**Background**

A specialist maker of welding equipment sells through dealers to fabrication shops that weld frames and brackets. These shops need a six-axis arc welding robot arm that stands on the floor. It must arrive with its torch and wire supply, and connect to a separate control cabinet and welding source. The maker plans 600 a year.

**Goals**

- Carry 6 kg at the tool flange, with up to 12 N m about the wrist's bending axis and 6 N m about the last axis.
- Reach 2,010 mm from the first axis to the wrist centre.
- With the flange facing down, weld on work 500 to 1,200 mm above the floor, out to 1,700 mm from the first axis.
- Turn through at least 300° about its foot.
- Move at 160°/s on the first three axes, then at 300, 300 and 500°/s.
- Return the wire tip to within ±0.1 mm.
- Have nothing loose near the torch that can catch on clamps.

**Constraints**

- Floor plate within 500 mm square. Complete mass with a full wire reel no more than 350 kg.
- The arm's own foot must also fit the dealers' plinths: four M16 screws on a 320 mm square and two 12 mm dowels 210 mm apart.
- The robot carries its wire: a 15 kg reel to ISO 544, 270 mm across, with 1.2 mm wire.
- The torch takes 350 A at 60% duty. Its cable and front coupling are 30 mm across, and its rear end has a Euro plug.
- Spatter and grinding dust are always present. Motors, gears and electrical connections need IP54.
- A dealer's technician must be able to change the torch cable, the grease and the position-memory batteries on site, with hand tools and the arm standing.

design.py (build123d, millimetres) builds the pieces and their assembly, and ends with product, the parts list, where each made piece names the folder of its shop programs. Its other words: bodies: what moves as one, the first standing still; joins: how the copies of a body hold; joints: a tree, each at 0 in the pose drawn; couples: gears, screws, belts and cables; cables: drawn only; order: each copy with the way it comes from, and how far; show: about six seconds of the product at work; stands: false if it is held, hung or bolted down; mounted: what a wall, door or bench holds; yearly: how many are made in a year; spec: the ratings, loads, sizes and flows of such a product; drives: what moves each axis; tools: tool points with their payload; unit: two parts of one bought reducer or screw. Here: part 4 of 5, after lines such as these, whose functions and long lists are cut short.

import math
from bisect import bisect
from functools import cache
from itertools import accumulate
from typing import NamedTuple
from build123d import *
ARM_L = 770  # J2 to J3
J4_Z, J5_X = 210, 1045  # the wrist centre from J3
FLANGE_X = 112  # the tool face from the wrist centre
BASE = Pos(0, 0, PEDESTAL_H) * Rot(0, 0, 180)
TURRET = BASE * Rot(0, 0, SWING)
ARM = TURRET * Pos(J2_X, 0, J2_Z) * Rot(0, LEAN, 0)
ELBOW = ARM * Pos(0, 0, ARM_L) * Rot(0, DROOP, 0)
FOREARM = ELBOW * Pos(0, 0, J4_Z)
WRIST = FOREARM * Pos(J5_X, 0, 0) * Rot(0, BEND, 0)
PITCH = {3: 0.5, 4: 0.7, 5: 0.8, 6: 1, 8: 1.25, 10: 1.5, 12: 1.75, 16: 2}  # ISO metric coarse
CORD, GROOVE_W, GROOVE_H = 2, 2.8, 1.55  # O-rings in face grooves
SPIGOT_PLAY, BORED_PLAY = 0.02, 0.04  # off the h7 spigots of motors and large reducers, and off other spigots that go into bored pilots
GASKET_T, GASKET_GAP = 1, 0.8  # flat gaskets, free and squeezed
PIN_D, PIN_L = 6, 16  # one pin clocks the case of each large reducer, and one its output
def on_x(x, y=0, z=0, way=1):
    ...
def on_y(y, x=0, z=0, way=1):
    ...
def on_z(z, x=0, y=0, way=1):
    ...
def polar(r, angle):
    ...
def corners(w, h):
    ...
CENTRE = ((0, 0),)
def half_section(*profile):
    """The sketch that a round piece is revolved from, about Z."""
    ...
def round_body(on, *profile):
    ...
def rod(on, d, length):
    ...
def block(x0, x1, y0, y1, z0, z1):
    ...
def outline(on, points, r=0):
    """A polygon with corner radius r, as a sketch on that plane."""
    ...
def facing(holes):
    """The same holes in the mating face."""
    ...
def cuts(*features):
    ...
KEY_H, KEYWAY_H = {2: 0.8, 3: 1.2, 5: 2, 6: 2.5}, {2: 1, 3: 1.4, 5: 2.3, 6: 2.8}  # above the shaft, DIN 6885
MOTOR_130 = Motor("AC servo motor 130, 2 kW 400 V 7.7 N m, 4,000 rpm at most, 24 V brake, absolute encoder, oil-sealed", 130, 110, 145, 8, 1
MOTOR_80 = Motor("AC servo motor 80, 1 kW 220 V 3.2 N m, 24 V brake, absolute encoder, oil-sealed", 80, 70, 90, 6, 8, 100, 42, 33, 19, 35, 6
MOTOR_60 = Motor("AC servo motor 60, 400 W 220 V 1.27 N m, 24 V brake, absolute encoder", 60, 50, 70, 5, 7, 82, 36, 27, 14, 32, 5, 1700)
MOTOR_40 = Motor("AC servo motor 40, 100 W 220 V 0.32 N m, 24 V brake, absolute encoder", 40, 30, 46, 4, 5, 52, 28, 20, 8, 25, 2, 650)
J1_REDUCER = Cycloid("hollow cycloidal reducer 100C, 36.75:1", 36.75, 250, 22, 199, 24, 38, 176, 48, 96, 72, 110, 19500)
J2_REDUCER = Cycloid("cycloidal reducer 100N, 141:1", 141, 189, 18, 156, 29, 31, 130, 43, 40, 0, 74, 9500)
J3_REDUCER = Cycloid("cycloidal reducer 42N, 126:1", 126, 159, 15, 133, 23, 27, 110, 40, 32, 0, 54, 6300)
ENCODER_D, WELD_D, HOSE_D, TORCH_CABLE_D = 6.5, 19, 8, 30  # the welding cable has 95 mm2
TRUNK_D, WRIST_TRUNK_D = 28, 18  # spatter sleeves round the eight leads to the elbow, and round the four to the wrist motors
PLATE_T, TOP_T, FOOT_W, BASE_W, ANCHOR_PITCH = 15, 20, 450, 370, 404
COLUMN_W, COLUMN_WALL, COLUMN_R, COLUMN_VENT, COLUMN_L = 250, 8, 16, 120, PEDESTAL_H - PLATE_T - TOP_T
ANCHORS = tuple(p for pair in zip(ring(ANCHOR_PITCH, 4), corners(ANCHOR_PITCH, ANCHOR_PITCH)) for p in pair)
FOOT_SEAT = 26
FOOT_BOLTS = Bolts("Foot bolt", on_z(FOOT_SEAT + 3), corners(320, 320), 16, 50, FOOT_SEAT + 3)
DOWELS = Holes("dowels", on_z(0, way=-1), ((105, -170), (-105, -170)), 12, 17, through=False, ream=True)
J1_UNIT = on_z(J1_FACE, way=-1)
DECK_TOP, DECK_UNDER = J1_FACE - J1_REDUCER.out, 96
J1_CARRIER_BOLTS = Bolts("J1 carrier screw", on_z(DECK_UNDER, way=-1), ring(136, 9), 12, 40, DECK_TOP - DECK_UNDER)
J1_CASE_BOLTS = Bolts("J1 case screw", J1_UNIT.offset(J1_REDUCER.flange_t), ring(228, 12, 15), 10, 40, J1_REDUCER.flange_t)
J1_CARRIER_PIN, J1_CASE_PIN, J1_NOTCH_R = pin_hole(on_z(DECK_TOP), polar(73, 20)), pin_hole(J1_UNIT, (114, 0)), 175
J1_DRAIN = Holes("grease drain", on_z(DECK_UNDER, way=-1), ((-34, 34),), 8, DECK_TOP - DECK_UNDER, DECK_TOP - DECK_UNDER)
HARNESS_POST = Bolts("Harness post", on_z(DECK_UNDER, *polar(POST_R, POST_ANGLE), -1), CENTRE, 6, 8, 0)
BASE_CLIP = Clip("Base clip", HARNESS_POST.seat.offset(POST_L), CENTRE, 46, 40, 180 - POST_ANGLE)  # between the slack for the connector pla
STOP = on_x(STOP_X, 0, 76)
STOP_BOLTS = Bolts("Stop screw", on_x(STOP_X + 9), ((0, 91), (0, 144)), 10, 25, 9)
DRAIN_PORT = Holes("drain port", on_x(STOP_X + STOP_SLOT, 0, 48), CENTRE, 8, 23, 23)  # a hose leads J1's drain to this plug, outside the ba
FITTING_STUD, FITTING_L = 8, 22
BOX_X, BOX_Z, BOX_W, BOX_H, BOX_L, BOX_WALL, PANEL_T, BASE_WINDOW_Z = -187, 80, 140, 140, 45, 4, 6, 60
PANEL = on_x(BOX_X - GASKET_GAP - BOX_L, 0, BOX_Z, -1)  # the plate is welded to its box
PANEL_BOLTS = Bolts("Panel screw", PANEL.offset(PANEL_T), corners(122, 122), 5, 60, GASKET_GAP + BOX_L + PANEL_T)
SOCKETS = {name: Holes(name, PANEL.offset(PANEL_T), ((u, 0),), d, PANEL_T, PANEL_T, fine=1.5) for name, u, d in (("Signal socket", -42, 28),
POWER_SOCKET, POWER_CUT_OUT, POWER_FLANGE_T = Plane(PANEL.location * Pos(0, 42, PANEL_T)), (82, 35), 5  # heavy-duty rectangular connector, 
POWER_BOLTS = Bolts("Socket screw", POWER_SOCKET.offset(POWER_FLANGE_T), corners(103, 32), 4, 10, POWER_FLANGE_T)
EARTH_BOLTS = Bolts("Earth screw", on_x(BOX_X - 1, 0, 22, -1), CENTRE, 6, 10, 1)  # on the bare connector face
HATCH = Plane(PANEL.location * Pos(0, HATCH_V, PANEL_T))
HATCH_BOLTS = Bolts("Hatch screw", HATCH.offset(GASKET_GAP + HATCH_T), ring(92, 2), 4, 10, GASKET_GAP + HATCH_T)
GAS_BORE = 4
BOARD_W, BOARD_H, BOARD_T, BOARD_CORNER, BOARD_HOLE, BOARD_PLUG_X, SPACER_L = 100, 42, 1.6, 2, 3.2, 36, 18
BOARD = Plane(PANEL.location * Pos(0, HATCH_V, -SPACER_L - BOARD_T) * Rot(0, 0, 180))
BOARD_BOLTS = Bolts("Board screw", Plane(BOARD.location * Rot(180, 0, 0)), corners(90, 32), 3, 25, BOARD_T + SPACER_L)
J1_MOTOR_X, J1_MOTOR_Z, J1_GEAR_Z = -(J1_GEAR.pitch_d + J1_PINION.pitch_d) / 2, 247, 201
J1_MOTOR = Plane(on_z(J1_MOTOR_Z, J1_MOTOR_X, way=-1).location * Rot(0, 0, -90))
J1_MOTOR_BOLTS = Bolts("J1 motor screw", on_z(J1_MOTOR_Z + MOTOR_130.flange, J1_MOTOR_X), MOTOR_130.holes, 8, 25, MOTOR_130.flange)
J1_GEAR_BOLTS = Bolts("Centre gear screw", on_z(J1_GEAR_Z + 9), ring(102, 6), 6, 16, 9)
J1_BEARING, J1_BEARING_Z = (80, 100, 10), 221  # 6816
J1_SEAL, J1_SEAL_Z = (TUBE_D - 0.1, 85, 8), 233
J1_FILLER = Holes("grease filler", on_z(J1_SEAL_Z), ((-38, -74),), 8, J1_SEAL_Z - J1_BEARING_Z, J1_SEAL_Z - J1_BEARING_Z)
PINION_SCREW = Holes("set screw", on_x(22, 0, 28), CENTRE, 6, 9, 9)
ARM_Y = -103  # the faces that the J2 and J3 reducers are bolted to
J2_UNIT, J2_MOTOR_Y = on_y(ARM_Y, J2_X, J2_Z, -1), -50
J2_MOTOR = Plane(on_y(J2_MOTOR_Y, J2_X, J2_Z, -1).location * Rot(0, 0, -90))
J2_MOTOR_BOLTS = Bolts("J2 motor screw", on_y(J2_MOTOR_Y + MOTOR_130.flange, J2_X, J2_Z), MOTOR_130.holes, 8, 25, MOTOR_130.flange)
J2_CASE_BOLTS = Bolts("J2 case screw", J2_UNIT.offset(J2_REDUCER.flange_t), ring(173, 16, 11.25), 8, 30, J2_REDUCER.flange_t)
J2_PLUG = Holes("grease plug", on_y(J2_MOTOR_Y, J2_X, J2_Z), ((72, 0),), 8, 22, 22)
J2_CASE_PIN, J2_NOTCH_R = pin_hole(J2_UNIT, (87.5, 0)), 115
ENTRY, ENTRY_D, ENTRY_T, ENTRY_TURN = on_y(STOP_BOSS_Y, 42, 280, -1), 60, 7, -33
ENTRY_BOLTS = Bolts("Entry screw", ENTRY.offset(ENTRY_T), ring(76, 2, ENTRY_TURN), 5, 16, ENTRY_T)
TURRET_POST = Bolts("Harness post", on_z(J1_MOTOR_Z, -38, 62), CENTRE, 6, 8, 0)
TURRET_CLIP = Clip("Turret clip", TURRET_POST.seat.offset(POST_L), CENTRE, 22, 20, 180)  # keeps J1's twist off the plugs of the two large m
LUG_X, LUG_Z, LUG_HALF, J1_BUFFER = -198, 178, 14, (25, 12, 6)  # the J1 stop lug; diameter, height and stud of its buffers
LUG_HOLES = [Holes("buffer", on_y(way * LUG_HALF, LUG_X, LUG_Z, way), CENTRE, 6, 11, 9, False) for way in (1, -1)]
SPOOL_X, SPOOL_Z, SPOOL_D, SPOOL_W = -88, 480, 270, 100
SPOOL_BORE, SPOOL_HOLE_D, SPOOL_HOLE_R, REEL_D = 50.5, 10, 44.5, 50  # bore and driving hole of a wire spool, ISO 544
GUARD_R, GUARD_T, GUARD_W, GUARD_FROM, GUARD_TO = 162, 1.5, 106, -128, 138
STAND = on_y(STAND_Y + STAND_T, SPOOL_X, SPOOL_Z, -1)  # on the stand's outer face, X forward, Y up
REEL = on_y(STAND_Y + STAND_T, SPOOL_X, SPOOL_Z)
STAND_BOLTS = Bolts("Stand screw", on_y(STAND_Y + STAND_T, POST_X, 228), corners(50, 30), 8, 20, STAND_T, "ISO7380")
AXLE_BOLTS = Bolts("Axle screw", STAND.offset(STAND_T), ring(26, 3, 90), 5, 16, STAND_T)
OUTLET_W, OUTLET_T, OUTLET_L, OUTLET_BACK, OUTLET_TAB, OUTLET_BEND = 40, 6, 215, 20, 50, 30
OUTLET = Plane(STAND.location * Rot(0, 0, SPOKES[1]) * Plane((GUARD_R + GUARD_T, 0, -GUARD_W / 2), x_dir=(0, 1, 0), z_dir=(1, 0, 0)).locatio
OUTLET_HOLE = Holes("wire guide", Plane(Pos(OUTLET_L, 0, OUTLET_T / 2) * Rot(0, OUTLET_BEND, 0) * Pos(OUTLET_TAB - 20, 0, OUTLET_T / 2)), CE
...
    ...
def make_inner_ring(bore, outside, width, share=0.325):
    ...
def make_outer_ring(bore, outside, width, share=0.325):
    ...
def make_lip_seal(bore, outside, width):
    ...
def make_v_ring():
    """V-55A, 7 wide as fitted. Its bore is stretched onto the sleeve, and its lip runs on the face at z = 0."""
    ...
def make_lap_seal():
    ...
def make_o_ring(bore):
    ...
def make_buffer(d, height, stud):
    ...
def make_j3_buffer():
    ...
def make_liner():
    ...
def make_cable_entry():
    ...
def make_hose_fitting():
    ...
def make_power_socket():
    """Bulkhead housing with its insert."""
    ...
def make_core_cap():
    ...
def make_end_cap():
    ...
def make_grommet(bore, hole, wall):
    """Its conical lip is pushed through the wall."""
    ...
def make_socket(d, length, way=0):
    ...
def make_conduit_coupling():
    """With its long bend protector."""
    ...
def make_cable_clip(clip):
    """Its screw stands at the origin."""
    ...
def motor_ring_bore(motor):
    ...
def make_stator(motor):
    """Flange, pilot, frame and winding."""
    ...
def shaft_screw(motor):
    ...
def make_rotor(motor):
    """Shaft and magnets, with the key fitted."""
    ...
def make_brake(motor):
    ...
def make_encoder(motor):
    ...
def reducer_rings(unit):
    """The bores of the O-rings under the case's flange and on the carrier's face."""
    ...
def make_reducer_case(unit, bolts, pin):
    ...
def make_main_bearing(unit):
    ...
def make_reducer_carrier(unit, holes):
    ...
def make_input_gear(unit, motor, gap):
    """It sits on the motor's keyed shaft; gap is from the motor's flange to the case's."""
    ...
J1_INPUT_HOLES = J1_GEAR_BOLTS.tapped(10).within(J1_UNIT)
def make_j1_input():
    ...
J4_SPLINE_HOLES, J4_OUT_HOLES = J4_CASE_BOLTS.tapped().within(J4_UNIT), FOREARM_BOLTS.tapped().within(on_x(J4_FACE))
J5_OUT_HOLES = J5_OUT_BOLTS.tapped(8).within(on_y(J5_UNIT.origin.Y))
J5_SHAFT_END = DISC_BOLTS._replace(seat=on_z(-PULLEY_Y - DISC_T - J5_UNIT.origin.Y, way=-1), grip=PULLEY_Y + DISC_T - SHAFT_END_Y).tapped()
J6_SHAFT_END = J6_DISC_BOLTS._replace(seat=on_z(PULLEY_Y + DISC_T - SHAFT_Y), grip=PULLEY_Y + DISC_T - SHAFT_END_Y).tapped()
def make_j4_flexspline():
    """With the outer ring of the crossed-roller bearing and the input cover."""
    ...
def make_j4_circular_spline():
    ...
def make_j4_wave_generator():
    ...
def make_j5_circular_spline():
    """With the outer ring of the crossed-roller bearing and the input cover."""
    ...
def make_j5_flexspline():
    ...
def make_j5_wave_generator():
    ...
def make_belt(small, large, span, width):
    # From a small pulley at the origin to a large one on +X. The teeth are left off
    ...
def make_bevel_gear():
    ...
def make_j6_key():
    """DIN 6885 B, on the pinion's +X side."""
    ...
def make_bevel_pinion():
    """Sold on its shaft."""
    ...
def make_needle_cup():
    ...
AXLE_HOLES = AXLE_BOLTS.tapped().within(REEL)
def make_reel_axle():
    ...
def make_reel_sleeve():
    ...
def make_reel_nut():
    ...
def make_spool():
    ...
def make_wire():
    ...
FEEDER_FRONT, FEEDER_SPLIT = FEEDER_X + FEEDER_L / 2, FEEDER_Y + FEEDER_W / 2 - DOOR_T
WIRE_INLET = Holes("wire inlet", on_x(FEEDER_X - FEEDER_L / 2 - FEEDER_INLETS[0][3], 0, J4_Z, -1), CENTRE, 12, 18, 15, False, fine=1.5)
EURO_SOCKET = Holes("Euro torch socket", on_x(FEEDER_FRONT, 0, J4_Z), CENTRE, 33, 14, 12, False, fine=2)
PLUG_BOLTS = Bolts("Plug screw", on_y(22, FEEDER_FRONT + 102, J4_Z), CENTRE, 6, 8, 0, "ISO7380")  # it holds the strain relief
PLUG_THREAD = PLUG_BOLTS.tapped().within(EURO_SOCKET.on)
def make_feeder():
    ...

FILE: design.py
def make_feed_rolls():
    with BuildPart() as part:
        add(block(FEEDER_X - 72, FEEDER_X + 72, FEEDER_SPLIT - 30, FEEDER_SPLIT - 26, J4_Z - 42, J4_Z + 46))
        add([round_body(on_y(FEEDER_SPLIT - 26, FEEDER_X + x, J4_Z + z), (0, 0), (30, 0), (30, 14), (14, 14), (14, 26, 2), (0, 26)) for x, z in corners(62, 31)])
    return part.part


def make_feeder_door():
    with BuildPart() as part:
        add(block(FEEDER_X - FEEDER_L / 2, FEEDER_FRONT, FEEDER_SPLIT, FEEDER_SPLIT + DOOR_T, FEEDER_Z, FEEDER_Z + FEEDER_H))
        fillet(part.edges().filter_by(Axis.Y), 5)
        fillet(part.edges().group_by(Axis.Y)[-1], 4)
        add(block(FEEDER_X - 102, FEEDER_X + 102, FEEDER_SPLIT, FEEDER_SPLIT + DOOR_T - 3, FEEDER_Z + 3, FEEDER_Z + FEEDER_H - 3), mode=Mode.SUBTRACT)
        add([make_feeder_window(), rod(on_x(FEEDER_FRONT - 5, 0, J4_Z), 48, 10)], mode=Mode.SUBTRACT)
        add(round_body(on_y(FEEDER_SPLIT + DOOR_T, FEEDER_X - 10, FEEDER_Z + 28), (0, 0), (20, 0), (18, 8, 2), (0, 8)))  # latch
    return part.part


def make_feeder_window():
    with BuildPart() as part:
        extrude(outline(on_y(FEEDER_SPLIT + DOOR_T, FEEDER_X - 8, J4_Z + 2), corners(122, 66), 6), -3)
    return part.part


def make_torch_plug():
    # The Euro plug of the torch cable with its strain relief. Its union nut M33 x 2 is drawn as a stud, without the pins
    with BuildPart() as part:
        revolve(half_section((0, -10), (EURO_SOCKET.d, -10, 1), (EURO_SOCKET.d, 0), (44, 0), (44, 26, 1), (42, 27), (42, 120), (48, 121), (48, 140), (40, 142), (36, TORCH_PLUG_L), (0, TORCH_PLUG_L)), Axis.Z)
        add(rod(PLUG_THREAD.on.offset(-6), 16, 6))
        add(cuts(PLUG_THREAD), mode=Mode.SUBTRACT)
    return part.part


def make_torch_mount():
    """Collision sensor and neck holder, with the socket for the cable's coupling."""
    end, spigot, socket_d, floor = NECK_X - TORCH_X, TORCH_PILOT - BORED_PLAY, TORCH_NOSE[0] + 0.1, TORCH_NOSE[1] + 1 - TORCH_SPIGOT
    with BuildPart() as part:
        revolve(half_section((0, floor), (socket_d, floor), (socket_d, -TORCH_SPIGOT, 0.5), (spigot, -TORCH_SPIGOT, 1), (spigot, 0), (72, 0, 0.5), (72, 6), (69, 7), (69, 13), (72, 14), (72, 42, 3), (58, 46), (55, 50), (52, 100, 3),
                             (38, 104), (33, end, 1), (0, end)), Axis.Z)
        add([rod(on_x(20, 0, 88), 11, 9), rod(on_y(20, 0, 88), 11, 9)])  # clamp screws
        add(cuts(TORCH_LOCK, *(holes.within(on_x(TORCH_X)) for holes in (TORCH_BOLTS.clear(sink=20), facing(TORCH_PIN)))), mode=Mode.SUBTRACT)
    return part.part


def make_torch_coupling():
    """Current, gas, wire and the collision switch pass through its nose. The set screw bears in its groove."""
    d, lock = TORCH_NOSE[0], TORCH_LOCK.on.origin.Z + TORCH_SPIGOT
    return turned([(0, -TORCH_COUPLING_L), (TORCH_CABLE_D, -TORCH_COUPLING_L, 1), (TORCH_CABLE_D, 0), (d, 0), (d, lock - 3), (d - 2, lock - 3), (d - 2, lock + 3), (d, lock + 3), (d, TORCH_NOSE[1], 1), (0, TORCH_NOSE[1])])


def nozzle_place():
    along, down = polar(NECK_R, NECK_BEND)
    return Pos(NECK_X + NECK_L + down, 0, along - NECK_R) * Rot(0, 90 + NECK_BEND, 0)


def make_torch_neck():
    with BuildPart() as part:
        revolve(half_section((0, 0), (28, 0), (28, 18, 2), (17, 22), (17, NECK_L), (0, NECK_L)), Axis.Z)
        with BuildSketch(Plane.XY.offset(NECK_L)):
            Circle(8.5)
        revolve(axis=Axis((0, -NECK_R, NECK_L), (1, 0, 0)), revolution_arc=NECK_BEND)
    return part.part


def make_nozzle():
    """Gas nozzle with the contact tip inside."""
    return turned([(0, 0), (23, 0, 1), (23, 38), (17, NOZZLE_L), (14, NOZZLE_L), (18, 30), (7, 30), (6, NOZZLE_L - 2), (0, NOZZLE_L - 2)])


# ---------------------------------------------------------------- Where the bought units and the small pieces sit
def at(frame, plane, z=0, turn=0):
    return frame * plane.location * Pos(0, 0, z) * Rot(0, 0, turn)


MOTORS = {"J1": (MOTOR_130, at(TURRET, J1_MOTOR)), "J2": (MOTOR_130, at(TURRET, J2_MOTOR)), "J3": (MOTOR_80, at(ELBOW, J3_MOTOR)), "J4": (MOTOR_60, at(ELBOW, J4_MOTOR)),
          "J5": (MOTOR_40, at(FOREARM, WRIST_MOTORS[-1])), "J6": (MOTOR_40, at(FOREARM, WRIST_MOTORS[1]))}
CASES = {"J1": (J1_REDUCER, at(TURRET, J1_UNIT)), "J2": (J2_REDUCER, at(TURRET, J2_UNIT)), "J3": (J3_REDUCER, at(ELBOW, J3_UNIT))}
CARRIER_PLANES = {"J1": J1_UNIT, "J2": on_y(ARM_Y, way=-1), "J3": on_y(ARM_Y, 0, ARM_L, -1)}
CARRIER_HOLES = {joint: [holes.within(CARRIER_PLANES[joint]) for holes in (bolts.tapped(), facing(pin))]
                 for joint, bolts, pin in (("J1", J1_CARRIER_BOLTS, J1_CARRIER_PIN), ("J2", J2_HUB.bolts, J2_HUB.pin), ("J3", J3_HUB.bolts, J3_HUB.pin))}
PINS = ((BASE, J1_CARRIER_PIN, "Base"), (TURRET, J1_CASE_PIN, "Turret"), (TURRET, J2_CASE_PIN, "Turret"), (ARM, J2_HUB.pin, "Upper arm"), (ARM, J3_HUB.pin, "Upper arm"),
        (ELBOW, J3_CASE_PIN, "Elbow"), (ELBOW, J4_CASE_PIN, "Elbow"), (FOREARM, J4_OUT_PINS[1], "Forearm"))
CARRIERS = {joint: at(BASE if joint == "J1" else ARM, plane) for joint, plane in CARRIER_PLANES.items()}
PINION_PLACE = at(TURRET, on_z(J1_MOTOR_Z - MOTOR_130.shaft_l, J1_MOTOR_X), turn=90)
J4_SMALL_PLACE, J4_LARGE_PLACE = at(ELBOW, J4_MOTOR, J4_BELT_X + J4_SMALL.width - J4_MOTOR.origin.X) * Rot(180, 0, 0), at(ELBOW, on_x(J4_BELT_X, 0, J4_Z))
DISC_PLACES = [*(at(FOREARM, on, PULLEY_Y - WRIST_MOTOR_Y) for on in WRIST_MOTORS.values()), at(FOREARM, on_y(-PULLEY_Y, J5_X, way=-1)), at(WRIST, on_y(PULLEY_Y), turn=180 / BEVEL_PINION.teeth)]
*SMALL_PULLEY_PLACES, J5_PULLEY_PLACE, J6_PULLEY_PLACE = (place * Rot(180, 0, 0) for place in DISC_PLACES)
INPUT_SHIM_PLACES = at(WRIST, on_y(INPUT_BEARING_Y[0] - INPUT_SHIM[2])), at(WRIST, on_y(INPUT_BEARING_Y[1] + INPUT_BEARING[2]))
BEVEL_PLACE, BEVEL_PINION_PLACE = at(WRIST, on_x(0, SHAFT_Y)), at(WRIST, on_y(SHAFT_Y), turn=180 / BEVEL_PINION.teeth)
BEVEL_SCREW_PLACE = BEVEL_PLACE * Pos(SHAFT_BEARING[0] / 2 - BEVEL_FLAT + 4, 0, BEVEL_SCREW_X) * Rot(0, 90, 0)
PINION_SCREW_PLACE = PINION_PLACE * Pos(MOTOR_130.shaft_d / 2 + KEY_H[MOTOR_130.key] + 8, 0, PINION_SCREW.on.origin.Z) * Rot(0, 90, 0)
GUSSET_PLACES = [Rot(0, 0, a) * Plane((COLUMN_W / math.sqrt(2) - COLUMN_R * (math.sqrt(2) - 1), PLATE_T / 2, PLATE_T), x_dir=(1, 0, 0), z_dir=(0, -1, 0)).location for a in (45, 135, 225, 315)]
PLUG_PLACES = [at(frame, plug.on) * Pos(*plug.at[0], -1) for frame, plug in ((BASE, DRAIN_PORT), (TURRET, J2_PLUG), (ARM, J2_HUB.plug), (ARM, J3_HUB.plug), (ELBOW, J3_PLUG), (TURRET, J1_FILLER))]
FITTING_PLACES = at(BASE, J1_DRAIN.on, 1) * Pos(*J1_DRAIN.at[0]), at(BASE, DRAIN_PORT.on, -DRAIN_PORT.depth - 1) * Rot(180, 0, 0)
EARTH_PLACE = at(BASE, EARTH_BOLTS.seat, -EARTH_BOLTS.grip, 180)

COUPLINGS = at(TURRET, OUTLET) * OUTLET_HOLE.on.location, at(ELBOW, WIRE_INLET.on)


def pin_place(frame, pin):
    """With X along the line to the pilot, or to the forearm's round dowel."""
    (x, y), (u, v) = pin.at[0], (J4_OUT_PINS[0].at if frame is FOREARM else CENTRE)[0]
    return at(frame, pin.on, -PIN_L / 2) * Pos(x, y) * Rot(0, 0, math.degrees(math.atan2(y - v, x - u)))


def belt_place(way):
    x = WRIST_MOTOR_X[way]
    return at(FOREARM, Plane((x, way * BELT_Y, WRIST_MOTOR_Z), x_dir=(J5_X - x, 0, -WRIST_MOTOR_Z), z_dir=(0, way, 0)))


def belt_span(way):
    return math.hypot(J5_X - WRIST_MOTOR_X[way], WRIST_MOTOR_Z)


def motor_parts(make, *joints):
    return [MOTORS[joint][1] * make(MOTORS[joint][0]) for joint in joints]


def main_bearings(joint):
    unit, place = CASES[joint]
    return [place * Pos(0, 0, z) * make_main_bearing(unit) for z in (-unit.back, unit.front - 12)]


def case_ring(joint):
    return CASES[joint][1] * Pos(0, 0, GROOVE_H / 2) * make_o_ring(reducer_rings(CASES[joint][0])[0])


def carrier_ring(joint):
    return CARRIERS[joint] * Pos(0, 0, CASES[joint][0].out - GROOVE_H / 2) * make_o_ring(reducer_rings(CASES[joint][0])[1])


def motor_rings(*joints):
    return [MOTORS[joint][1] * Pos(0, 0, -GROOVE_H / 2) * make_o_ring(motor_ring_bore(MOTORS[joint][0])) for joint in joints]


def clips(frame, clip):
    return [frame * place * make_cable_clip(clip) for place in clip.places()]


def socket_place(name):
    return at(BASE, SOCKETS[name].on) * Pos(*SOCKETS[name].at[0])


def socket(name, length, way=0):
    return socket_place(name) * make_socket(SOCKETS[name].d, length, way)


if __name__ == "__main__":
    assembly = Compound(children=[
        Location() * make_pedestal_foot(),  # Pedestal foot-1
        Pos(0, 0, PLATE_T) * make_pedestal_column(),  # Pedestal column-1
        *[place * make_gusset() for place in GUSSET_PLACES],  # Gusset
        BASE * Pos(0, 0, -TOP_T) * make_pedestal_top(),  # Pedestal top-1
        *[Pos(*p) * make_anchor() for p in ANCHORS],  # Anchor
        BASE * make_base(),  # Base-1
        *[BASE * Pos(p.X, p.Y, -45) * make_dowel(DOWELS.d, 60) for p in DOWELS.points()],  # Base dowel
        *[BASE * Pos(*p, FOOT_SEAT) * tube(17, 30, 0, 3) for p in FOOT_BOLTS.at],  # Foot washer
        *fastened(BASE, FOOT_BOLTS),  # Foot bolt
        at(BASE, STOP) * make_stop_block(),  # Stop block-1
        *fastened(BASE, STOP_BOLTS),  # Stop screw
        at(BASE, on_x(BOX_X - GASKET_T, 0, BOX_Z)) * make_box_gasket(),  # Box gasket-1
        at(BASE, PANEL, -BOX_L) * make_connector_box(),  # Connector box-1
        at(BASE, PANEL) * make_connector_plate(),  # Connector plate-1
        *fastened(BASE, PANEL_BOLTS),  # Panel screw
        at(BASE, POWER_SOCKET) * make_power_socket(),  # Power socket-1
        *fastened(BASE, POWER_BOLTS),  # Socket screw
        socket("Signal socket", 22),  # Signal socket-1
        socket("Welding socket", 24),  # Welding socket-1
        socket("Gas inlet", 22, GAS_BORE),  # Gas inlet-1
        at(BASE, BOARD) * make_battery_board(),  # Battery board-1
        *[at(BASE, BOARD, BOARD_T) * Pos(*p) * tube(3.2, 6, 0, SPACER_L) for p in BOARD_BOLTS.at],  # Board spacer
        *fastened(BASE, BOARD_BOLTS),  # Board screw
        at(BASE, HATCH) * make_hatch_gasket(),  # Hatch gasket-1
        at(BASE, HATCH, GASKET_GAP) * make_battery_hatch(),  # Battery hatch-1
        *fastened(BASE, HATCH_BOLTS),  # Hatch screw
        EARTH_PLACE * make_earth_lug(),  # Earth lug-1
        *fastened(BASE, EARTH_BOLTS),  # Earth screw
        *[frame * post.places()[0] * make_harness_post() for frame, post in ((BASE, HARNESS_POST), (TURRET, TURRET_POST), (ARM, ARM_POST), (ELBOW, ELBOW_POST))],  # Harness post
        *clips(BASE, BASE_CLIP),  # Base clip
        *fastened(BASE, BASE_CLIP.bolts),  # Base clip screw
        BASE * Pos(0, 0, DECK_UNDER) * make_cable_tube(),  # Cable tube-1
        *[place * make_screw("ISO4026", 8, 10) for place in PLUG_PLACES],  # Grease plug
        *[place * make_hose_fitting() for place in FITTING_PLACES],  # Drain fitting
        *[pin_place(frame, pin) * make_diamond_pin() for frame, pin, _ in PINS],  # Diamond pin
        pin_place(FOREARM, J4_OUT_PINS[0]) * make_dowel(PIN_D, PIN_L),  # Reducer dowel-1

        CARRIERS["J1"] * make_reducer_carrier(J1_REDUCER, CARRIER_HOLES["J1"]),  # J1 carrier-1
        CASES["J1"][1] * make_reducer_case(J1_REDUCER, J1_CASE_BOLTS, J1_CASE_PIN),  # J1 reducer case-1
        *main_bearings("J1"),  # J1 main bearing
        CASES["J1"][1] * make_j1_input(),  # J1 input gear-1
        case_ring("J1"),  # J1 case ring-1
        carrier_ring("J1"),  # J1 carrier ring-1
        *fastened(BASE, J1_CARRIER_BOLTS),  # J1 carrier screw
        *fastened(TURRET, J1_CASE_BOLTS),  # J1 case screw
        TURRET * Pos(0, 0, J1_GEAR_Z) * make_centre_gear(),  # Centre gear-1
        *fastened(TURRET, J1_GEAR_BOLTS),  # Centre gear screw
        TURRET * Pos(0, 0, J1_BEARING_Z) * make_inner_ring(*J1_BEARING),  # Centre bearing inner-1
        TURRET * Pos(0, 0, J1_BEARING_Z) * make_outer_ring(*J1_BEARING),  # Centre bearing outer-1
        TURRET * Pos(0, 0, J1_SEAL_Z) * make_lip_seal(*J1_SEAL),  # Tube seal-1
        TURRET * make_turret(),  # Turret-1
        *[at(TURRET, holes.on) * make_buffer(*J1_BUFFER) for holes in LUG_HOLES],  # J1 buffer
        *clips(TURRET, TURRET_CLIP),  # Turret clip
        *fastened(TURRET, TURRET_CLIP.bolts),  # Turret clip screw
        at(TURRET, ENTRY) * make_cable_entry(),  # Cable entry-1
        *fastened(TURRET, ENTRY_BOLTS),  # Entry screw
        *motor_parts(make_stator, "J1", "J2"),  # Large stator
        *motor_parts(make_rotor, "J1", "J2"),  # Large rotor
        *motor_parts(make_brake, "J1", "J2"),  # Large brake
        *motor_parts(make_encoder, "J1", "J2"),  # Large encoder
        *motor_rings("J1", "J2"),  # Large motor ring
        PINION_PLACE * make_motor_pinion(),  # Motor pinion-1
        PINION_SCREW_PLACE * make_screw("ISO4026", 6, 8),  # Pinion set screw-1
        *fastened(TURRET, J1_MOTOR_BOLTS),  # J1 motor screw

        CASES["J2"][1] * make_reducer_case(J2_REDUCER, J2_CASE_BOLTS, J2_CASE_PIN),  # J2 reducer case-1
        *main_bearings("J2"),  # J2 main bearing
        CARRIERS["J2"] * make_reducer_carrier(J2_REDUCER, CARRIER_HOLES["J2"]),  # J2 carrier-1
        MOTORS["J2"][1] * make_input_gear(J2_REDUCER, MOTOR_130, J2_MOTOR_Y - ARM_Y),  # J2 input gear-1
        case_ring("J2"),  # J2 case ring-1
        carrier_ring("J2"),  # J2 carrier ring-1
        *fastened(TURRET, J2_CASE_BOLTS),  # J2 case screw
        *fastened(TURRET, J2_MOTOR_BOLTS),  # J2 motor screw
        ARM * make_upper_arm(),  # Upper arm-1
        *fastened(ARM, J2_HUB.bolts),  # J2 carrier screw
        *fastened(ARM, J3_HUB.bolts),  # J3 carrier screw
        at(ARM, J2_HUB.cover_bolts.seat, -HUB_COVER_T) * make_shoulder_cover(),  # Shoulder cover-1
        at(ARM, J3_HUB.cover_bolts.seat, -HUB_COVER_T) * make_elbow_cover(),  # Elbow cover-1
        *fastened(ARM, J2_HUB.cover_bolts),  # J2 cover screw
        *fastened(ARM, J3_HUB.cover_bolts),  # J3 cover screw
        *[at(ARM, holes.on) * make_buffer(*J2_BUFFER) for holes in ARM_BUFFERS],  # J2 buffer
        at(ARM, J3_STOP) * make_j3_buffer(),  # J3 buffer-1
        *fastened(ARM, J3_STOP_BOLTS),  # J3 buffer screw
        *[at(ARM, face.floor) * make_liner() for face in LINER_FACES],  # Window liner
        *clips(ARM, TRUNK_CLIP) + clips(ARM, LOOP_CLIP),  # Trunk clip
        *fastened(ARM, TRUNK_CLIP.bolts) + fastened(ARM, LOOP_CLIP.bolts),  # Trunk clip screw
        *clips(ARM, WELD_CLIPS),  # Weld clip
        *fastened(ARM, WELD_CLIPS.bolts),  # Weld clip screw

        ELBOW * make_elbow(),  # Elbow-1
        at(ELBOW, ELBOW_CUTS["cap_face"].floor) * make_core_cap(),  # Core cap-1
        *clips(ELBOW, ELBOW_CLIP),  # Elbow clip
        *fastened(ELBOW, ELBOW_CLIP.bolts),  # Elbow clip screw
        CASES["J3"][1] * make_reducer_case(J3_REDUCER, J3_CASE_BOLTS, J3_CASE_PIN),  # J3 reducer case-1
        *main_bearings("J3"),  # J3 main bearing
        CARRIERS["J3"] * make_reducer_carrier(J3_REDUCER, CARRIER_HOLES["J3"]),  # J3 carrier-1
        MOTORS["J3"][1] * make_input_gear(J3_REDUCER, MOTOR_80, J3_MOTOR_Y - ARM_Y),  # J3 input gear-1
        case_ring("J3"),  # J3 case ring-1
        carrier_ring("J3"),  # J3 carrier ring-1
        *fastened(ELBOW, J3_CASE_BOLTS),  # J3 case screw
        *motor_parts(make_stator, "J3"),  # J3 stator
        *motor_parts(make_rotor, "J3"),  # J3 rotor
        *motor_parts(make_brake, "J3"),  # J3 brake
        *motor_parts(make_encoder, "J3"),  # J3 encoder
        *motor_rings("J3"),  # J3 motor ring
        *fastened(ELBOW, J3_MOTOR_BOLTS),  # J3 motor screw
        *fastened(MOTORS["J2"][1], shaft_screw(MOTOR_130)) + fastened(MOTORS["J3"][1], shaft_screw(MOTOR_80)),  # Shaft screw

        at(ELBOW, J4_UNIT) * make_j4_flexspline(),  # J4 flexspline-1
        at(ELBOW, J4_UNIT) * make_j4_wave_generator(),  # J4 wave generator-1
        at(FOREARM, on_x(J4_FACE)) * make_j4_circular_spline(),  # J4 circular spline-1
        *fastened(ELBOW, J4_CASE_BOLTS),  # J4 case screw
        J4_LARGE_PLACE * make_j4_pulley(),  # J4 pulley-1
        J4_SMALL_PLACE * make_j4_motor_pulley(),  # J4 motor pulley-1
        *[place * pulley.screw_place(10) * make_screw("ISO4026", 5, 10) for place, pulley in ((J4_LARGE_PLACE, J4_LARGE), (J4_SMALL_PLACE, J4_SMALL))],  # J4 set screw
        at(ELBOW, Plane((J4_BELT_X + 0.5, J4_OFF_Y, J4_Z + J4_OFF_Z), x_dir=(0, -J4_OFF_Y, -J4_OFF_Z), z_dir=(1, 0, 0))) * make_belt(J4_SMALL, J4_LARGE, math.hypot(J4_OFF_Y, J4_OFF_Z), 15),  # J4 belt-1
        at(ELBOW, J4_PLATE, J4_PLATE_T) * make_belt_gasket(),  # Belt gasket-1
        at(ELBOW, J4_PLATE) * make_j4_plate(),  # J4 plate-1
        *fastened(ELBOW, J4_PLATE_BOLTS),  # J4 plate screw
        at(ELBOW, J4_PLATE) * make_belt_cover(),  # Belt cover-1
        at(ELBOW, J4_PLATE) * BELT_COVER_CUTS["lap"].floor.location * Pos(J4_SPLIT - J4_LAP - LAP_GAP / 2, 0) * make_lap_seal(),  # Lap seal-1
        *fastened(ELBOW, BELT_COVER_BOLTS),  # Belt cover screw
        at(ELBOW, J4_HOOD) * make_motor_hood(),  # Motor hood-1
        *fastened(ELBOW, HOOD_BOLTS),  # Hood screw
        *motor_parts(make_stator, "J4"),  # J4 stator
        *motor_parts(make_rotor, "J4"),  # J4 rotor
        *motor_parts(make_brake, "J4"),  # J4 brake
        *motor_parts(make_encoder, "J4"),  # J4 encoder
        *fastened(ELBOW, J4_MOTOR_BOLTS),  # J4 motor screw
        at(ELBOW, J4_PLATE) * make_sleeve(),  # Sleeve-1
        at(ELBOW, on_x(J4_OUT, 0, J4_Z)) * make_v_ring(),  # Sleeve seal-1
        at(ELBOW, on_x(GUIDE_X, 0, J4_Z)) * make_guide_tube(),  # Guide tube-1
        at(ELBOW, J4_PLATE, -SLEEVE_BOLTS.grip) * make_guide_flange(),  # Guide flange-1
        *fastened(ELBOW, SLEEVE_BOLTS),  # Sleeve screw
        ELBOW * Pos(0, 0, GUARD_Z) * make_j4_guard(),  # J4 guard-1
        *fastened(ELBOW, J4_GUARD_BOLTS),  # Guard screw

        FOREARM * make_forearm(),  # Forearm-1
        *fastened(FOREARM, FOREARM_BOLTS),  # Forearm screw
        at(FOREARM, on_x(BUSH_X)) * make_throat_bush(),  # Throat bush-1
        at(FOREARM, on_z(CHANNEL_Z + FOREARM_WALL, CABLE_HOLE_X, way=-1)) * make_grommet(WRIST_TRUNK_D, CABLE_HOLE_D, FOREARM_WALL),  # Forearm grommet-1
        *clips(FOREARM, FOREARM_CLIP),  # Forearm clip
        *fastened(FOREARM, FOREARM_CLIP.bolts),  # Forearm clip screw
        *[FOREARM * Pos(0, y, 0) * make_cover_gasket() for y in (GASKET_T - GASKET_GAP - 2 * SIDE_Y, GASKET_GAP)],  # Cover gasket
        FOREARM * Pos(0, GASKET_GAP, 0) * make_near_cover(),  # Near cover-1
        FOREARM * Pos(0, -GASKET_GAP, 0) * make_far_cover(),  # Far cover-1
        *fastened(FOREARM, COVER_BOLTS[-1]) + fastened(FOREARM, COVER_BOLTS[1]),  # Cover screw
        *motor_parts(make_stator, "J5", "J6"),  # Wrist stator
        *motor_parts(make_rotor, "J5", "J6"),  # Wrist rotor
        *motor_parts(make_brake, "J5", "J6"),  # Wrist brake
        *motor_parts(make_encoder, "J5", "J6"),  # Wrist encoder
        *motor_parts(lambda motor: make_motor_plate(), "J5", "J6"),  # Motor plate
        *fastened(MOTORS["J5"][1], WRIST_MOTOR_BOLTS) + fastened(MOTORS["J6"][1], WRIST_MOTOR_BOLTS),  # Wrist motor screw
        *fastened(FOREARM, PLATE_BOLTS[-1]) + fastened(FOREARM, PLATE_BOLTS[1]),  # Motor plate screw
        *[place * make_wrist_motor_pulley() for place in SMALL_PULLEY_PLACES],  # Wrist motor pulley
        J5_PULLEY_PLACE * make_j5_pulley(),  # J5 pulley-1
        J6_PULLEY_PLACE * make_j6_pulley(),  # J6 pulley-1
        *[place * SMALL_PULLEY.screw_place(5) * make_screw("ISO4026", 3, 5) for place in SMALL_PULLEY_PLACES],  # Pulley set screw
        *[place * make_motor_pulley_disc() for place in DISC_PLACES[:2]],  # Motor pulley disc
        DISC_PLACES[2] * make_j5_pulley_disc(),  # J5 pulley disc-1
        DISC_PLACES[3] * make_j6_pulley_disc(),  # J6 pulley disc-1
        *[screw for place in DISC_PLACES[:3] for screw in fastened(place, DISC_BOLTS)],  # Disc screw
        *fastened(DISC_PLACES[3], J6_DISC_BOLTS),  # J6 disc screw
        belt_place(-1) * make_belt(SMALL_PULLEY, J5_PULLEY, belt_span(-1), BELT_W),  # J5 belt-1
        belt_place(1) * make_belt(SMALL_PULLEY, J6_PULLEY, belt_span(1), BELT_W),  # J6 belt-1
        at(FOREARM, J5_UNIT) * make_j5_circular_spline(),  # J5 circular spline-1
        at(FOREARM, J5_UNIT) * make_j5_wave_generator(),  # J5 wave generator-1
        at(WRIST, on_y(J5_UNIT.origin.Y)) * make_j5_flexspline(),  # J5 flexspline-1
        *fastened(FOREARM, J5_CASE_BOLTS),  # J5 case screw
        at(FOREARM, on_y(FORK_BEARING_Y, J5_X)) * make_outer_ring(*FORK_BEARING),  # Fork bearing outer-1
        at(FOREARM, on_y(FORK_BEARING_Y, J5_X)) * make_inner_ring(*FORK_BEARING),  # Fork bearing inner-1

        WRIST * make_wrist(),  # Wrist-1
        *fastened(WRIST, J5_OUT_BOLTS),  # Wrist screw
        at(WRIST, on_y(EAR_Y)) * make_trunnion(),  # Trunnion-1
        *fastened(WRIST, TRUNNION_BOLTS),  # Trunnion screw
        *[at(WRIST, on_y(y)) * make_outer_ring(*INPUT_BEARING, 0.32) for y in INPUT_BEARING_Y],  # Input bearing outer
        *[at(WRIST, on_y(y)) * make_inner_ring(*INPUT_BEARING, 0.32) for y in INPUT_BEARING_Y],  # Input bearing inner
        at(WRIST, on_y(0)) * tube(INPUT_SHIM[0] + 0.1, INPUT_SHIM[1], INPUT_BEARING_Y[0] + INPUT_BEARING[2], INPUT_BEARING_Y[1]),  # Input spacer-1
        *[place * tube(INPUT_SHIM[0] + 0.1, INPUT_SHIM[1], 0, INPUT_SHIM[2]) for place in INPUT_SHIM_PLACES],  # Input shim
        at(WRIST, on_x(SHAFT_BEARING_X - SHIM[2], SHAFT_Y)) * tube(SHIM[0] + 0.1, SHIM[1], 0, SHIM[2]),  # Shim-1

        BEVEL_PINION_PLACE * make_bevel_pinion(),  # Bevel pinion-1
        BEVEL_PINION_PLACE * make_j6_key(),  # J6 key-1
        BEVEL_PLACE * make_bevel_gear(),  # Bevel gear-1
        BEVEL_SCREW_PLACE * make_screw("ISO4026", 3, 4),  # Bevel set screw-1
        at(WRIST, on_x(SHAFT_TIP_X, SHAFT_Y)) * make_pinion_shaft(),  # Pinion shaft-1
        at(WRIST, on_x(SHAFT_BEARING_X, SHAFT_Y)) * make_outer_ring(*SHAFT_BEARING, 0.32),  # Shaft bearing outer-1
        at(WRIST, on_x(SHAFT_BEARING_X, SHAFT_Y)) * make_inner_ring(*SHAFT_BEARING, 0.32),  # Shaft bearing inner-1
        at(WRIST, on_x(NEEDLE_CUP_X, SHAFT_Y)) * make_needle_cup(),  # Needle cup-1
        at(WRIST, on_x(-18.5, SHAFT_Y)) * make_end_cap(),  # End cap seal-1
        at(WRIST, WRIST_CUTS["room"].floor) * Rot(180, 0, 0) * make_lip_seal(*REAR_SEAL),  # Rear seal-1
        at(WRIST, on_x(J6_GEAR_X)) * make_flange_gear(),  # Flange gear-1
        *fastened(WRIST, FLANGE_GEAR_BOLTS),  # Flange gear screw
        at(WRIST, on_x(J6_BEARING_X)) * make_inner_ring(*J6_BEARING, 0.45),  # J6 bearing inner-1
        at(WRIST, on_x(J6_BEARING_X)) * make_outer_ring(*J6_BEARING, 0.45),  # J6 bearing outer-1
        at(WRIST, on_x(HEAD_FRONT)) * make_tool_flange(),  # Tool flange-1
        at(WRIST, on_x(HEAD_FRONT)) * make_bearing_cap(),  # Bearing cap-1
        at(WRIST, on_x(HEAD_FRONT + CAP_L - FRONT_SEAL[2])) * make_lip_seal(*FRONT_SEAL),  # Front seal-1
        *fastened(WRIST, CAP_BOLTS),  # Cap screw

        *[at(WRIST, pin.on, -6) * Pos(*pin.at[0]) * make_dowel(pin.d, 12) for pin in (TOOL_PIN, ISOLATOR_PIN, TORCH_PIN)],  # Tool dowel
        at(WRIST, on_x(FLANGE_X)) * make_torch_adapter(),  # Torch adapter-1
        *fastened(WRIST, TOOL_BOLTS),  # Tool screw
        at(WRIST, on_x(ISOLATOR_X)) * make_insulating_flange(),  # Insulating flange-1
        *fastened(WRIST, ISOLATOR_BOLTS),  # Insulating flange screw
        *[at(WRIST, INSERT_HOLES.on) * Pos(*p) * tube(TORCH_BOLTS.d, INSERT[0], -INSERT[2], 0) for p in INSERT_HOLES.at],  # Thread insert
        at(WRIST, on_x(TORCH_X)) * make_torch_mount(),  # Torch mount-1
        *fastened(WRIST, TORCH_BOLTS),  # Torch screw
        at(WRIST, on_x(TORCH_X - TORCH_SPIGOT)) * make_torch_coupling(),  # Torch coupling-1
        at(WRIST, on_x(TORCH_X)) * TORCH_LOCK.on.location * Pos(0, 0, -5) * make_screw("ISO4026", 5, 20),  # Torch set screw-1
        at(WRIST, on_x(NECK_X)) * make_torch_neck(),  # Torch neck-1
        WRIST * nozzle_place() * make_nozzle(),  # Nozzle-1

        ELBOW * make_feeder_rail(),  # Feeder rail-1
        *fastened(ELBOW, RAIL_BOLTS),  # Rail screw
        *[at(ELBOW, on_y(y, CHEEK_X, way=-1)) * make_feeder_cheek() for y in (RAIL_Y + RAIL_W / 2 + SHEET_T, RAIL_Y - RAIL_W / 2)],  # Feeder cheek
        *fastened(ELBOW, CHEEK_BOLTS[0]) + fastened(ELBOW, CHEEK_BOLTS[1]),  # Cheek screw
        *nuts_on(ELBOW, CHEEK_BOLTS[0]) + nuts_on(ELBOW, CHEEK_BOLTS[1]) + nuts_on(ELBOW, STRAP_BOLTS),  # Rail nut
        at(ELBOW, INSULATOR) * make_insulator(),  # Insulator-1
        *fastened(ELBOW, INSULATOR_BOLTS[0]) + fastened(ELBOW, INSULATOR_BOLTS[1]),  # Insulator screw
        *[ELBOW * place * Pos(0, 0, -FEEDER_WASHER[2]) * tube(*FEEDER_WASHER[:2], 0, FEEDER_WASHER[2]) for place in FEEDER_BOLTS.places()],  # Feeder washer
        *fastened(ELBOW, FEEDER_BOLTS),  # Feeder screw
        ELBOW * make_feeder(),  # Feeder-1
        ELBOW * make_feed_rolls(),  # Feed rolls-1
        ELBOW * make_feeder_door(),  # Feeder door-1
        ELBOW * make_feeder_window(),  # Feeder window-1
        at(ELBOW, EURO_SOCKET.on) * make_torch_plug(),  # Torch plug-1
        *fastened(ELBOW, PLUG_BOLTS),  # Plug screw
        at(ELBOW, STRAP_BOLTS.seat, -SHEET_T) * make_cable_strap(),  # Cable strap-1
        *fastened(ELBOW, STRAP_BOLTS),  # Strap screw
        ELBOW * Pos(STRAP_X, RAIL_Y + STRAP_EYE_Y, SHELF_Z + SHEET_T) * make_grommet(STRAP_EYE - 6, STRAP_EYE, SHEET_T),  # Grommet-1

        at(TURRET, STAND) * make_spool_stand(),  # Spool stand-1
        *fastened(TURRET, STAND_BOLTS),  # Stand screw
        at(TURRET, STAND, turn=GUARD_FROM) * make_spool_guard(),  # Spool guard-1
        at(TURRET, OUTLET) * make_conduit_arm(),  # Conduit arm-1
        *[place * make_conduit_coupling() for place in COUPLINGS],  # Conduit coupling
        COUPLINGS[0] * Pos(0, 0, -COUPLING_STUD) * make_nut(12, 18, COUPLING_STUD - OUTLET_T),  # Coupling nut-1
        at(TURRET, REEL) * make_reel_axle(),  # Reel axle-1
        *fastened(TURRET, AXLE_BOLTS),  # Axle screw
        at(TURRET, REEL) * make_reel_sleeve(),  # Reel sleeve-1
        at(TURRET, REEL, 5) * make_spool(),  # Spool-1
        at(TURRET, REEL, 5) * make_wire(),  # Welding wire-1
        at(TURRET, REEL, 5 + SPOOL_W) * make_reel_nut(),  # Reel nut-1
    ])


# ---------------------------------------------------------------- Product
ORANGE, BLACK = "#f2581c paint", "#17181a paint"
IRON, ALLOY, STEEL, SHEET, STAINLESS, BAR_ALLOY, GEAR_STEEL = "ductile iron", "aluminium A356", "mild steel S235", "steel DC01", "stainless steel 304", "aluminium 6061-T6", "case-hardening steel 16MnCr5"
STRONG_STEEL, TOUGH_STEEL, STRONG_ALLOY, PHENOLIC, LAMINATE, NBR = "structural steel S355", "alloy steel 42CrMo4", "aluminium 7075-T6", "bakelite", "phenolic laminate", "rubber NBR"
MADE = {
    "Pedestal foot": (STEEL, BLACK), "Pedestal column": (STEEL, BLACK), "Pedestal top": (STEEL, BLACK), "Gusset": (STEEL, BLACK),
    "Base": (IRON, ORANGE), "Stop block": (STRONG_STEEL, ORANGE), "Connector box": (STEEL, BLACK), "Connector plate": (STEEL, BLACK), "Battery board": ("FR4", "green plastic"),
    "Box gasket": (NBR, "black rubber"), "Battery hatch": (STEEL, BLACK), "Hatch gasket": (NBR, "black rubber"),
    "Cable tube": ("steel C45", "blackened steel"), "Centre gear": (GEAR_STEEL, "steel"), "Motor pinion": (GEAR_STEEL, "steel"), "Diamond pin": (TOUGH_STEEL, "steel"), "Turret": (IRON, ORANGE),
    "Upper arm": (IRON, ORANGE), "Shoulder cover": (SHEET, ORANGE), "Elbow cover": (SHEET, ORANGE),
    "Elbow": (ALLOY, ORANGE), "J4 plate": (BAR_ALLOY, BLACK), "Belt cover": (BAR_ALLOY, BLACK), "Motor hood": (ALLOY, ORANGE), "Sleeve": ("acetal (POM)", "black plastic"), "J4 pulley": (BAR_ALLOY, "aluminium"), "J4 motor pulley": (BAR_ALLOY, "aluminium"), "J4 guard": (STRONG_STEEL, ORANGE),
    "Belt gasket": (NBR, "black rubber"), "Guide tube": (STAINLESS, "stainless steel"), "Guide flange": (STAINLESS, "stainless steel"), "Throat bush": ("TPU", "black plastic"),
    "Forearm": (ALLOY, ORANGE), "Near cover": (ALLOY, ORANGE), "Far cover": (ALLOY, ORANGE), "Cover gasket": (NBR, "black rubber"), "Motor plate": (STEEL, "zinc steel"),
    "Wrist motor pulley": (BAR_ALLOY, "aluminium"), "J5 pulley": (BAR_ALLOY, "aluminium"), "J6 pulley": (STRONG_ALLOY, "aluminium"),
    "Motor pulley disc": (SHEET, "zinc steel"), "J5 pulley disc": (SHEET, "zinc steel"), "J6 pulley disc": (SHEET, "zinc steel"),
    "Wrist": (ALLOY, BLACK), "Trunnion": ("steel C45", "blackened steel"), "Pinion shaft": (GEAR_STEEL, "steel"), "Flange gear": (TOUGH_STEEL, "steel"), "Tool flange": (TOUGH_STEEL, "blackened steel"),
    "Bearing cap": (BAR_ALLOY, BLACK), "Torch adapter": (BAR_ALLOY, "aluminium"), "Insulating flange": (LAMINATE, "black plastic"),
    "Feeder rail": (STEEL, BLACK), "Feeder cheek": (STEEL, BLACK), "Insulator": (PHENOLIC, "black plastic"), "Cable strap": (STEEL, BLACK),
    "Spool stand": (STAINLESS, "stainless steel"), "Spool guard": (STAINLESS, "stainless steel"), "Conduit arm": (STAINLESS, "stainless steel")}
SCREWS = {  # by the body that they move with; all without a locking nut go in with medium thread locker
    "base": (FOOT_BOLTS, STOP_BOLTS, PANEL_BOLTS, POWER_BOLTS, BOARD_BOLTS, HATCH_BOLTS, J1_CARRIER_BOLTS, EARTH_BOLTS, BASE_CLIP.bolts),
    "J1 input": (J1_GEAR_BOLTS,),
    "turret": (J1_CASE_BOLTS, J1_MOTOR_BOLTS, J2_CASE_BOLTS, J2_MOTOR_BOLTS, STAND_BOLTS, AXLE_BOLTS, ENTRY_BOLTS, TURRET_CLIP.bolts),
    "upper arm": (J2_HUB.bolts, J3_HUB.bolts, J2_HUB.cover_bolts, J3_HUB.cover_bolts, J3_STOP_BOLTS, TRUNK_CLIP.bolts, LOOP_CLIP.bolts, WELD_CLIPS.bolts),
    "elbow": (J3_CASE_BOLTS, J3_MOTOR_BOLTS, J4_CASE_BOLTS, J4_PLATE_BOLTS, BELT_COVER_BOLTS, HOOD_BOLTS, J4_MOTOR_BOLTS, SLEEVE_BOLTS, J4_GUARD_BOLTS, ELBOW_CLIP.bolts,
              RAIL_BOLTS, *CHEEK_BOLTS, *INSULATOR_BOLTS, FEEDER_BOLTS, STRAP_BOLTS, PLUG_BOLTS),
    "forearm": (FOREARM_BOLTS, *COVER_BOLTS.values(), WRIST_MOTOR_BOLTS, WRIST_MOTOR_BOLTS, *PLATE_BOLTS.values(), J5_CASE_BOLTS, FOREARM_CLIP.bolts),
    "wrist": (J5_OUT_BOLTS, TRUNNION_BOLTS, CAP_BOLTS),
    "flange": (FLANGE_GEAR_BOLTS, TOOL_BOLTS, ISOLATOR_BOLTS, TORCH_BOLTS)}
MOTOR_NAMES = {"J1": ("Large", 1), "J2": ("Large", 2), "J3": ("J3", 1), "J4": ("J4", 1), "J5": ("Wrist", 1), "J6": ("Wrist", 2)}
WAVE_40, WAVE_17 = "large-bore hollow strain wave reducer, 170 outside with a bore of 59, 50:1, with crossed-roller bearing", "strain wave reducer size 17, 50:1, 21 N m rated and 44 N m peak, with crossed-roller bearing"
FEEDER, TORCH, REEL_HUB, REEL_OF_WIRE = "MIG feeder 24 V 80 W, four rolls, with geared motor, encoder and gas valve", "through-arm MIG torch 350 A with collision sensor", "reel hub for ISO 544 spools, with friction brake", "reel of welding wire 1.2 mm, D270, 15 kg"


def unit(name, finish, grams, material="steel", threads=()):
    return {"bought": name, "finish": finish, "material": material, "grams": round(grams, 1), **({"threads": list(threads)} if threads else {})}


def thread(male, d, pitch, z0, z1):
    return [{"male": male, "d": d, "pitch": pitch, "from": [0, 0, z0], "to": [0, 0, z1]}]


def bought_pieces():
    pieces = {bolts.name: {"bought": f"{bolts.kind} M{bolts.d}x{bolts.length}", "finish": "zinc steel" if bolts.d < 6 or bolts.kind == "ISO7380" else "blackened steel"} for group in SCREWS.values() for bolts in group}
    for joint, (motor, _) in MOTORS.items():
        for part, finish, share in (("stator", BLACK, 0.58), ("rotor", "steel", 0.2), ("brake", "aluminium" if joint == "J4" else BLACK, 0.18), ("encoder", "black plastic", 0.04)):
            pieces[f"{MOTOR_NAMES[joint][0]} {part}"] = unit(motor.name, finish, share * motor.grams, threads=shaft_screw(motor).tapped().threads() if part == "rotor" else ())
    for joint, (reducer, _) in CASES.items():
        pieces |= {f"{joint} reducer case": unit(reducer.name, "blackened steel", 0.32 * reducer.grams), f"{joint} main bearing": unit(reducer.name, "steel", 0.025 * reducer.grams),
                   f"{joint} carrier": unit(reducer.name, "steel", 0.57 * reducer.grams, threads=CARRIER_HOLES[joint][0].threads()),
                   f"{joint} input gear": unit(reducer.name, "steel", 0.06 * reducer.grams, threads=J1_INPUT_HOLES.threads() if joint == "J1" else ()),
                   **{f"{joint} {where} ring": {"bought": f"ORING {bore}x{CORD}"} for where, bore in zip(("case", "carrier"), reducer_rings(reducer))}}
    for name, bearing, grams in (("Centre bearing", "sealed ball bearing 6816, 80 x 100 x 10", 150), ("Fork bearing", "sealed ball bearing 6810, 50 x 65 x 7", 52), ("J6 bearing", "crossed-roller bearing 70 x 86 x 8", 100)):
        pieces |= {f"{name} {side}": unit(bearing, "steel", grams / 2) for side in ("inner", "outer")}
    for side, grams in (("inner", 3), ("outer", 6)):
        pieces |= {f"Input bearing {side}": unit("sealed ball bearing 6900, 10 x 22 x 6", "steel", grams), f"Shaft bearing {side}": {"bought": "BEARING 698"}}
    for name, text in (("Signal socket", "circular socket M28, 35 poles, shielded"), ("Welding socket", "insulated welding socket M32, 70-95, 500 A"), ("Gas inlet", "bulkhead gas coupling M12")):
        pieces[name] = unit(text, "brass" if name == "Gas inlet" else "black plastic", 3 * SOCKETS[name].d, "brass", thread(True, SOCKETS[name].d, 1.5, 0, -PANEL_T - 6))
    for clip in (BASE_CLIP, TURRET_CLIP, TRUNK_CLIP, WELD_CLIPS, ELBOW_CLIP, FOREARM_CLIP):
        pieces[clip.name] = unit(f"rubber-lined P-clip DIN 3016, {clip.bore} x 15", "zinc steel", 3 + clip.bore / 2)
    for name, (d, height, stud), grams in (("J1 buffer", J1_BUFFER, 14), ("J2 buffer", J2_BUFFER, 36)):
        pieces[name] = unit(f"polyurethane buffer {d} x {height} with stud M{stud}", "black rubber", grams, "steel", thread(True, stud, PITCH[stud], 0, -stud - 0.5))
    return pieces | {
        "Power socket": unit("heavy-duty rectangular socket size 16 B, 40 poles with leading earth, 500 V 16 A", "#8a8d90 paint", 190, "aluminium"),
        "Reducer dowel": {"bought": f"ISO2338 {PIN_D}x{PIN_L}"}, **{b.name: {"bought": f"{b.kind} M{b.d}x{b.length}", "finish": "zinc steel"} for b in (DISC_BOLTS, J6_DISC_BOLTS)},
        "Drain fitting": unit("push-in fitting M8 taper, for hose 8", "brass", 14, "brass", thread(True, 8, PITCH[8], -1, -FITTING_STUD)),
        "Anchor": unit("wedge anchor M16 with nut and washer", "zinc steel", 100), "Base dowel": {"bought": "ISO2338 12x60"}, "Tool dowel": {"bought": "ISO2338 4x12"}, "Foot washer": {"bought": "ISO7089 M16"},
        "Grease plug": {"bought": "ISO4026 M8x10"},
        "Rail nut": {"bought": "ISO7040 M5"}, "Coupling nut": {"bought": "ISO4035 M12x1.5"}, "Feeder washer": {"bought": "ISO7089 M6"},
        "Earth lug": unit("ring cable lug M6, 2.5 mm2, for the protective earth", "copper", 2, "copper"),
        "Harness post": unit("hexagon spacer M6 x 30", "zinc steel", 18, threads=[*thread(True, 6, 1, 0, -HARNESS_POST.length), *POST_THREAD.threads()]),
        "Pinion set screw": {"bought": "ISO4026 M6x8"}, "J4 set screw": {"bought": "ISO4026 M5x10"}, "Pulley set screw": {"bought": "ISO4026 M3x5"}, "Bevel set screw": {"bought": "ISO4026 M3x4"}, "Torch set screw": {"bought": "ISO4026 M5x20"},
        "Shaft screw": {"bought": "ISO4762 M6x20", "finish": "blackened steel"}, "Board spacer": unit("spacer 3.2 x 6 x 18", "white plastic", 0.5, "PA6"),
        "Large motor ring": {"bought": f"ORING {motor_ring_bore(MOTOR_130)}x{CORD}"}, "J3 motor ring": {"bought": f"ORING {motor_ring_bore(MOTOR_80)}x{CORD}"},
        "Tube seal": unit("shaft seal 68 x 85 x 8", "black rubber", 25, "rubber FKM"), "Front seal": unit("shaft seal 76 x 88 x 6", "black rubber", 12, "rubber FKM"), "Rear seal": unit("shaft seal 54 x 62 x 4", "black rubber", 5, "rubber FKM"),
        "Sleeve seal": unit("V-ring shaft seal V-55A", "black rubber", 5, NBR), "Lap seal": unit("self-adhesive EPDM foam tape 10 x 4", "black rubber", 1, "foam"),
        "Thread insert": unit("thread insert M4 in M6 x 0.75, 8 long", "zinc steel", 1, threads=[*thread(True, *INSERT[:2], 0, -INSERT[2]), *thread(False, TORCH_BOLTS.d, PITCH[TORCH_BOLTS.d], 0, -INSERT[2])]),
        "End cap seal": unit("end cap seal 22 x 4", "black rubber", 2, NBR), "Core cap": unit("rubber blanking plug 44", "black rubber", 14, "rubber EPDM"), "Grommet": unit("rubber grommet 20 x 26 x 3", "black rubber", 2, "rubber EPDM"),
        "Forearm grommet": unit("rubber grommet 18 x 25 x 5.5", "black rubber", 3, "rubber EPDM"), "Window liner": unit("rubber bush 50 x 58 x 10", "black rubber", 10, "rubber EPDM"),
        "Cable entry": unit("split clamping cable entry 60, with an insert for 28, 19, 8 and 8", "black plastic", 45, "PA6"), "J3 buffer": unit("buffer 40 x 20, polyurethane on a steel core with spigot 20", "black rubber", 95),
        "J4 flexspline": unit(WAVE_40, "blackened steel", 2300, threads=J4_SPLINE_HOLES.threads()), "J4 circular spline": unit(WAVE_40, "steel", 2200, threads=J4_OUT_HOLES.threads()), "J4 wave generator": unit(WAVE_40, "steel", 900),
        "J5 circular spline": unit(WAVE_17, "blackened steel", 330), "J5 flexspline": unit(WAVE_17, "steel", 240, threads=J5_OUT_HOLES.threads()), "J5 wave generator": unit(WAVE_17, "steel", 70, threads=J5_SHAFT_END.threads()),
        "J4 belt": unit("toothed belt HTD 435-5M-15", "black rubber", 26, "rubber CR"), "J5 belt": unit("toothed belt 945-3GT-9", "black rubber", 22, "rubber CR"), "J6 belt": unit("toothed belt 849-3GT-9", "black rubber", 20, "rubber CR"),
        "Bevel gear": unit("hardened and lapped bevel gear m1, 20 teeth, with D-bore 8", "steel", 14, threads=BEVEL_SCREW.threads()),
        "Bevel pinion": unit("hardened and lapped bevel pinion shaft m1, 14 teeth", "steel", 18, threads=J6_SHAFT_END.threads()), "J6 key": unit("parallel key DIN 6885 B 3 x 3 x 8", "steel", 0.6),
        "Shim": unit("shim ring 8 x 11 x 0.3, chosen to fit", "steel", 0.1), "Input shim": unit("shim ring 10 x 13 x 0.3, chosen to fit", "steel", 0.1), "Input spacer": unit("ground spacer ring 10 x 13 x 3", "steel", 1.2),
        "Needle cup": unit("drawn-cup needle bearing HK 1010, 10 x 14 x 10", "steel", 4),
        "Torch mount": unit(TORCH, "black plastic", 850, "aluminium", TORCH_LOCK.threads()), "Torch coupling": unit("coupling 30 of the torch cable", "brass", 100, "brass"), "Torch neck": unit(TORCH, "copper", 280, "brass"), "Nozzle": unit(TORCH, "copper", 110, "copper"),
        "Torch plug": unit("Euro torch plug with strain relief", "#3a3b3d plastic", 420, "brass", [*thread(True, EURO_SOCKET.d, EURO_SOCKET.pitch, 0, -10), *PLUG_THREAD.threads()]),
        "Feeder": unit(FEEDER, "#242527 paint", 4600, threads=[*FEEDER_BOLTS.tapped().threads(), *EURO_SOCKET.threads(), *WIRE_INLET.threads()]), "Feed rolls": unit(FEEDER, "steel", 700), "Feeder door": unit(FEEDER, "#b8322f paint", 450),
        "Feeder window": unit(FEEDER, "clear", 30, "PC"),
        "Conduit coupling": unit("insulated conduit coupling M12 with bend protector", "#2c2d2f plastic", 60, "PA6", thread(True, 12, 1.5, 0, -COUPLING_STUD)),
        "Reel axle": unit(REEL_HUB, "zinc steel", 520, threads=AXLE_HOLES.threads()), "Reel sleeve": unit(REEL_HUB, "black plastic", 150, "PA6", thread(True, REEL_D, 3, 117, 105)),
        "Reel nut": unit("reel nut 50", "black plastic", 55, "PA6", thread(False, REEL_D, 3, 12, 0)),
        "Spool": unit(REEL_OF_WIRE, "black plastic", 700, "PS"), "Welding wire": unit(REEL_OF_WIRE, "copper", 15000)}


def several(name, count, first=1):
    return [f"{name}-{k}" for k in range(first, first + count)]


def one(*names):
    return [name if name[-1].isdigit() and "-" in name or name[0] == "@" else f"{name}-1" for name in names]


def screws_of(body):
    names = [bolts.name for bolts in SCREWS[body] for _ in bolts.at]
    return [copy for name in dict.fromkeys(names) for copy in several(name, names.count(name))]


def motor_copies(joint, *parts):
    name, number = MOTOR_NAMES[joint]
    return [f"{name} {part}-{number}" for part in parts or ("stator", "brake", "encoder")]


def case_copies(joint):
    return [f"{joint} reducer case-1", *several(f"{joint} main bearing", 2)]


def point(frame, *xyz):
    return (frame * Pos(*xyz)).position


def heading(frame, *xyz):
    return (point(frame, *xyz) - frame.position).normalized()


# Steps of the order of assembly
X, Y, Z = Vector(1, 0, 0), Vector(0, 1, 0), Vector(0, 0, 1)


def put(names, frame=None, way=Z, travel=0):
    return {"put": one(*([names] if isinstance(names, str) else names)), **({"from": heading(frame, *way), "travel": travel} if frame else {})}


def drive_in(frame, bolts, first=1, travel=0):
    return put(several(bolts.name, len(bolts.at), first), frame, bolts.seat.z_dir, travel or bolts.length + 5)


def led_in(names, frame, *moves):
    return {"put": names, "path": [point(frame, *move) - frame.position for move in moves]}


def on_motor(joint, number):
    frame = MOTORS[joint][1]
    return [put(f"{joint} input gear", frame, Z, 50), put(f"Shaft screw-{number}", frame, Z, 70)]


def group(name, *steps):
    return {"group": name, "steps": list(steps)}


def whole_motor(joint):
    return put(motor_copies(joint, "stator", "rotor", "brake", "encoder"))


def whole_reducer(joint):
    frame = CASES[joint][1]
    return [put([*case_copies(joint), f"{joint} carrier", *["J1 input gear"] * (joint == "J1")]), put(f"{joint} case ring", frame, -Z, 90), put(f"{joint} carrier ring", frame, Z, 10)]


def bearing(name, number=1):
    return [f"{name} inner-{number}", f"{name} outer-{number}"]


def dowel_in(number, travel=12):
    frame, pin, _ = PINS[number - 1]
    return put(f"Diamond pin-{number}", frame, pin.on.z_dir, travel)
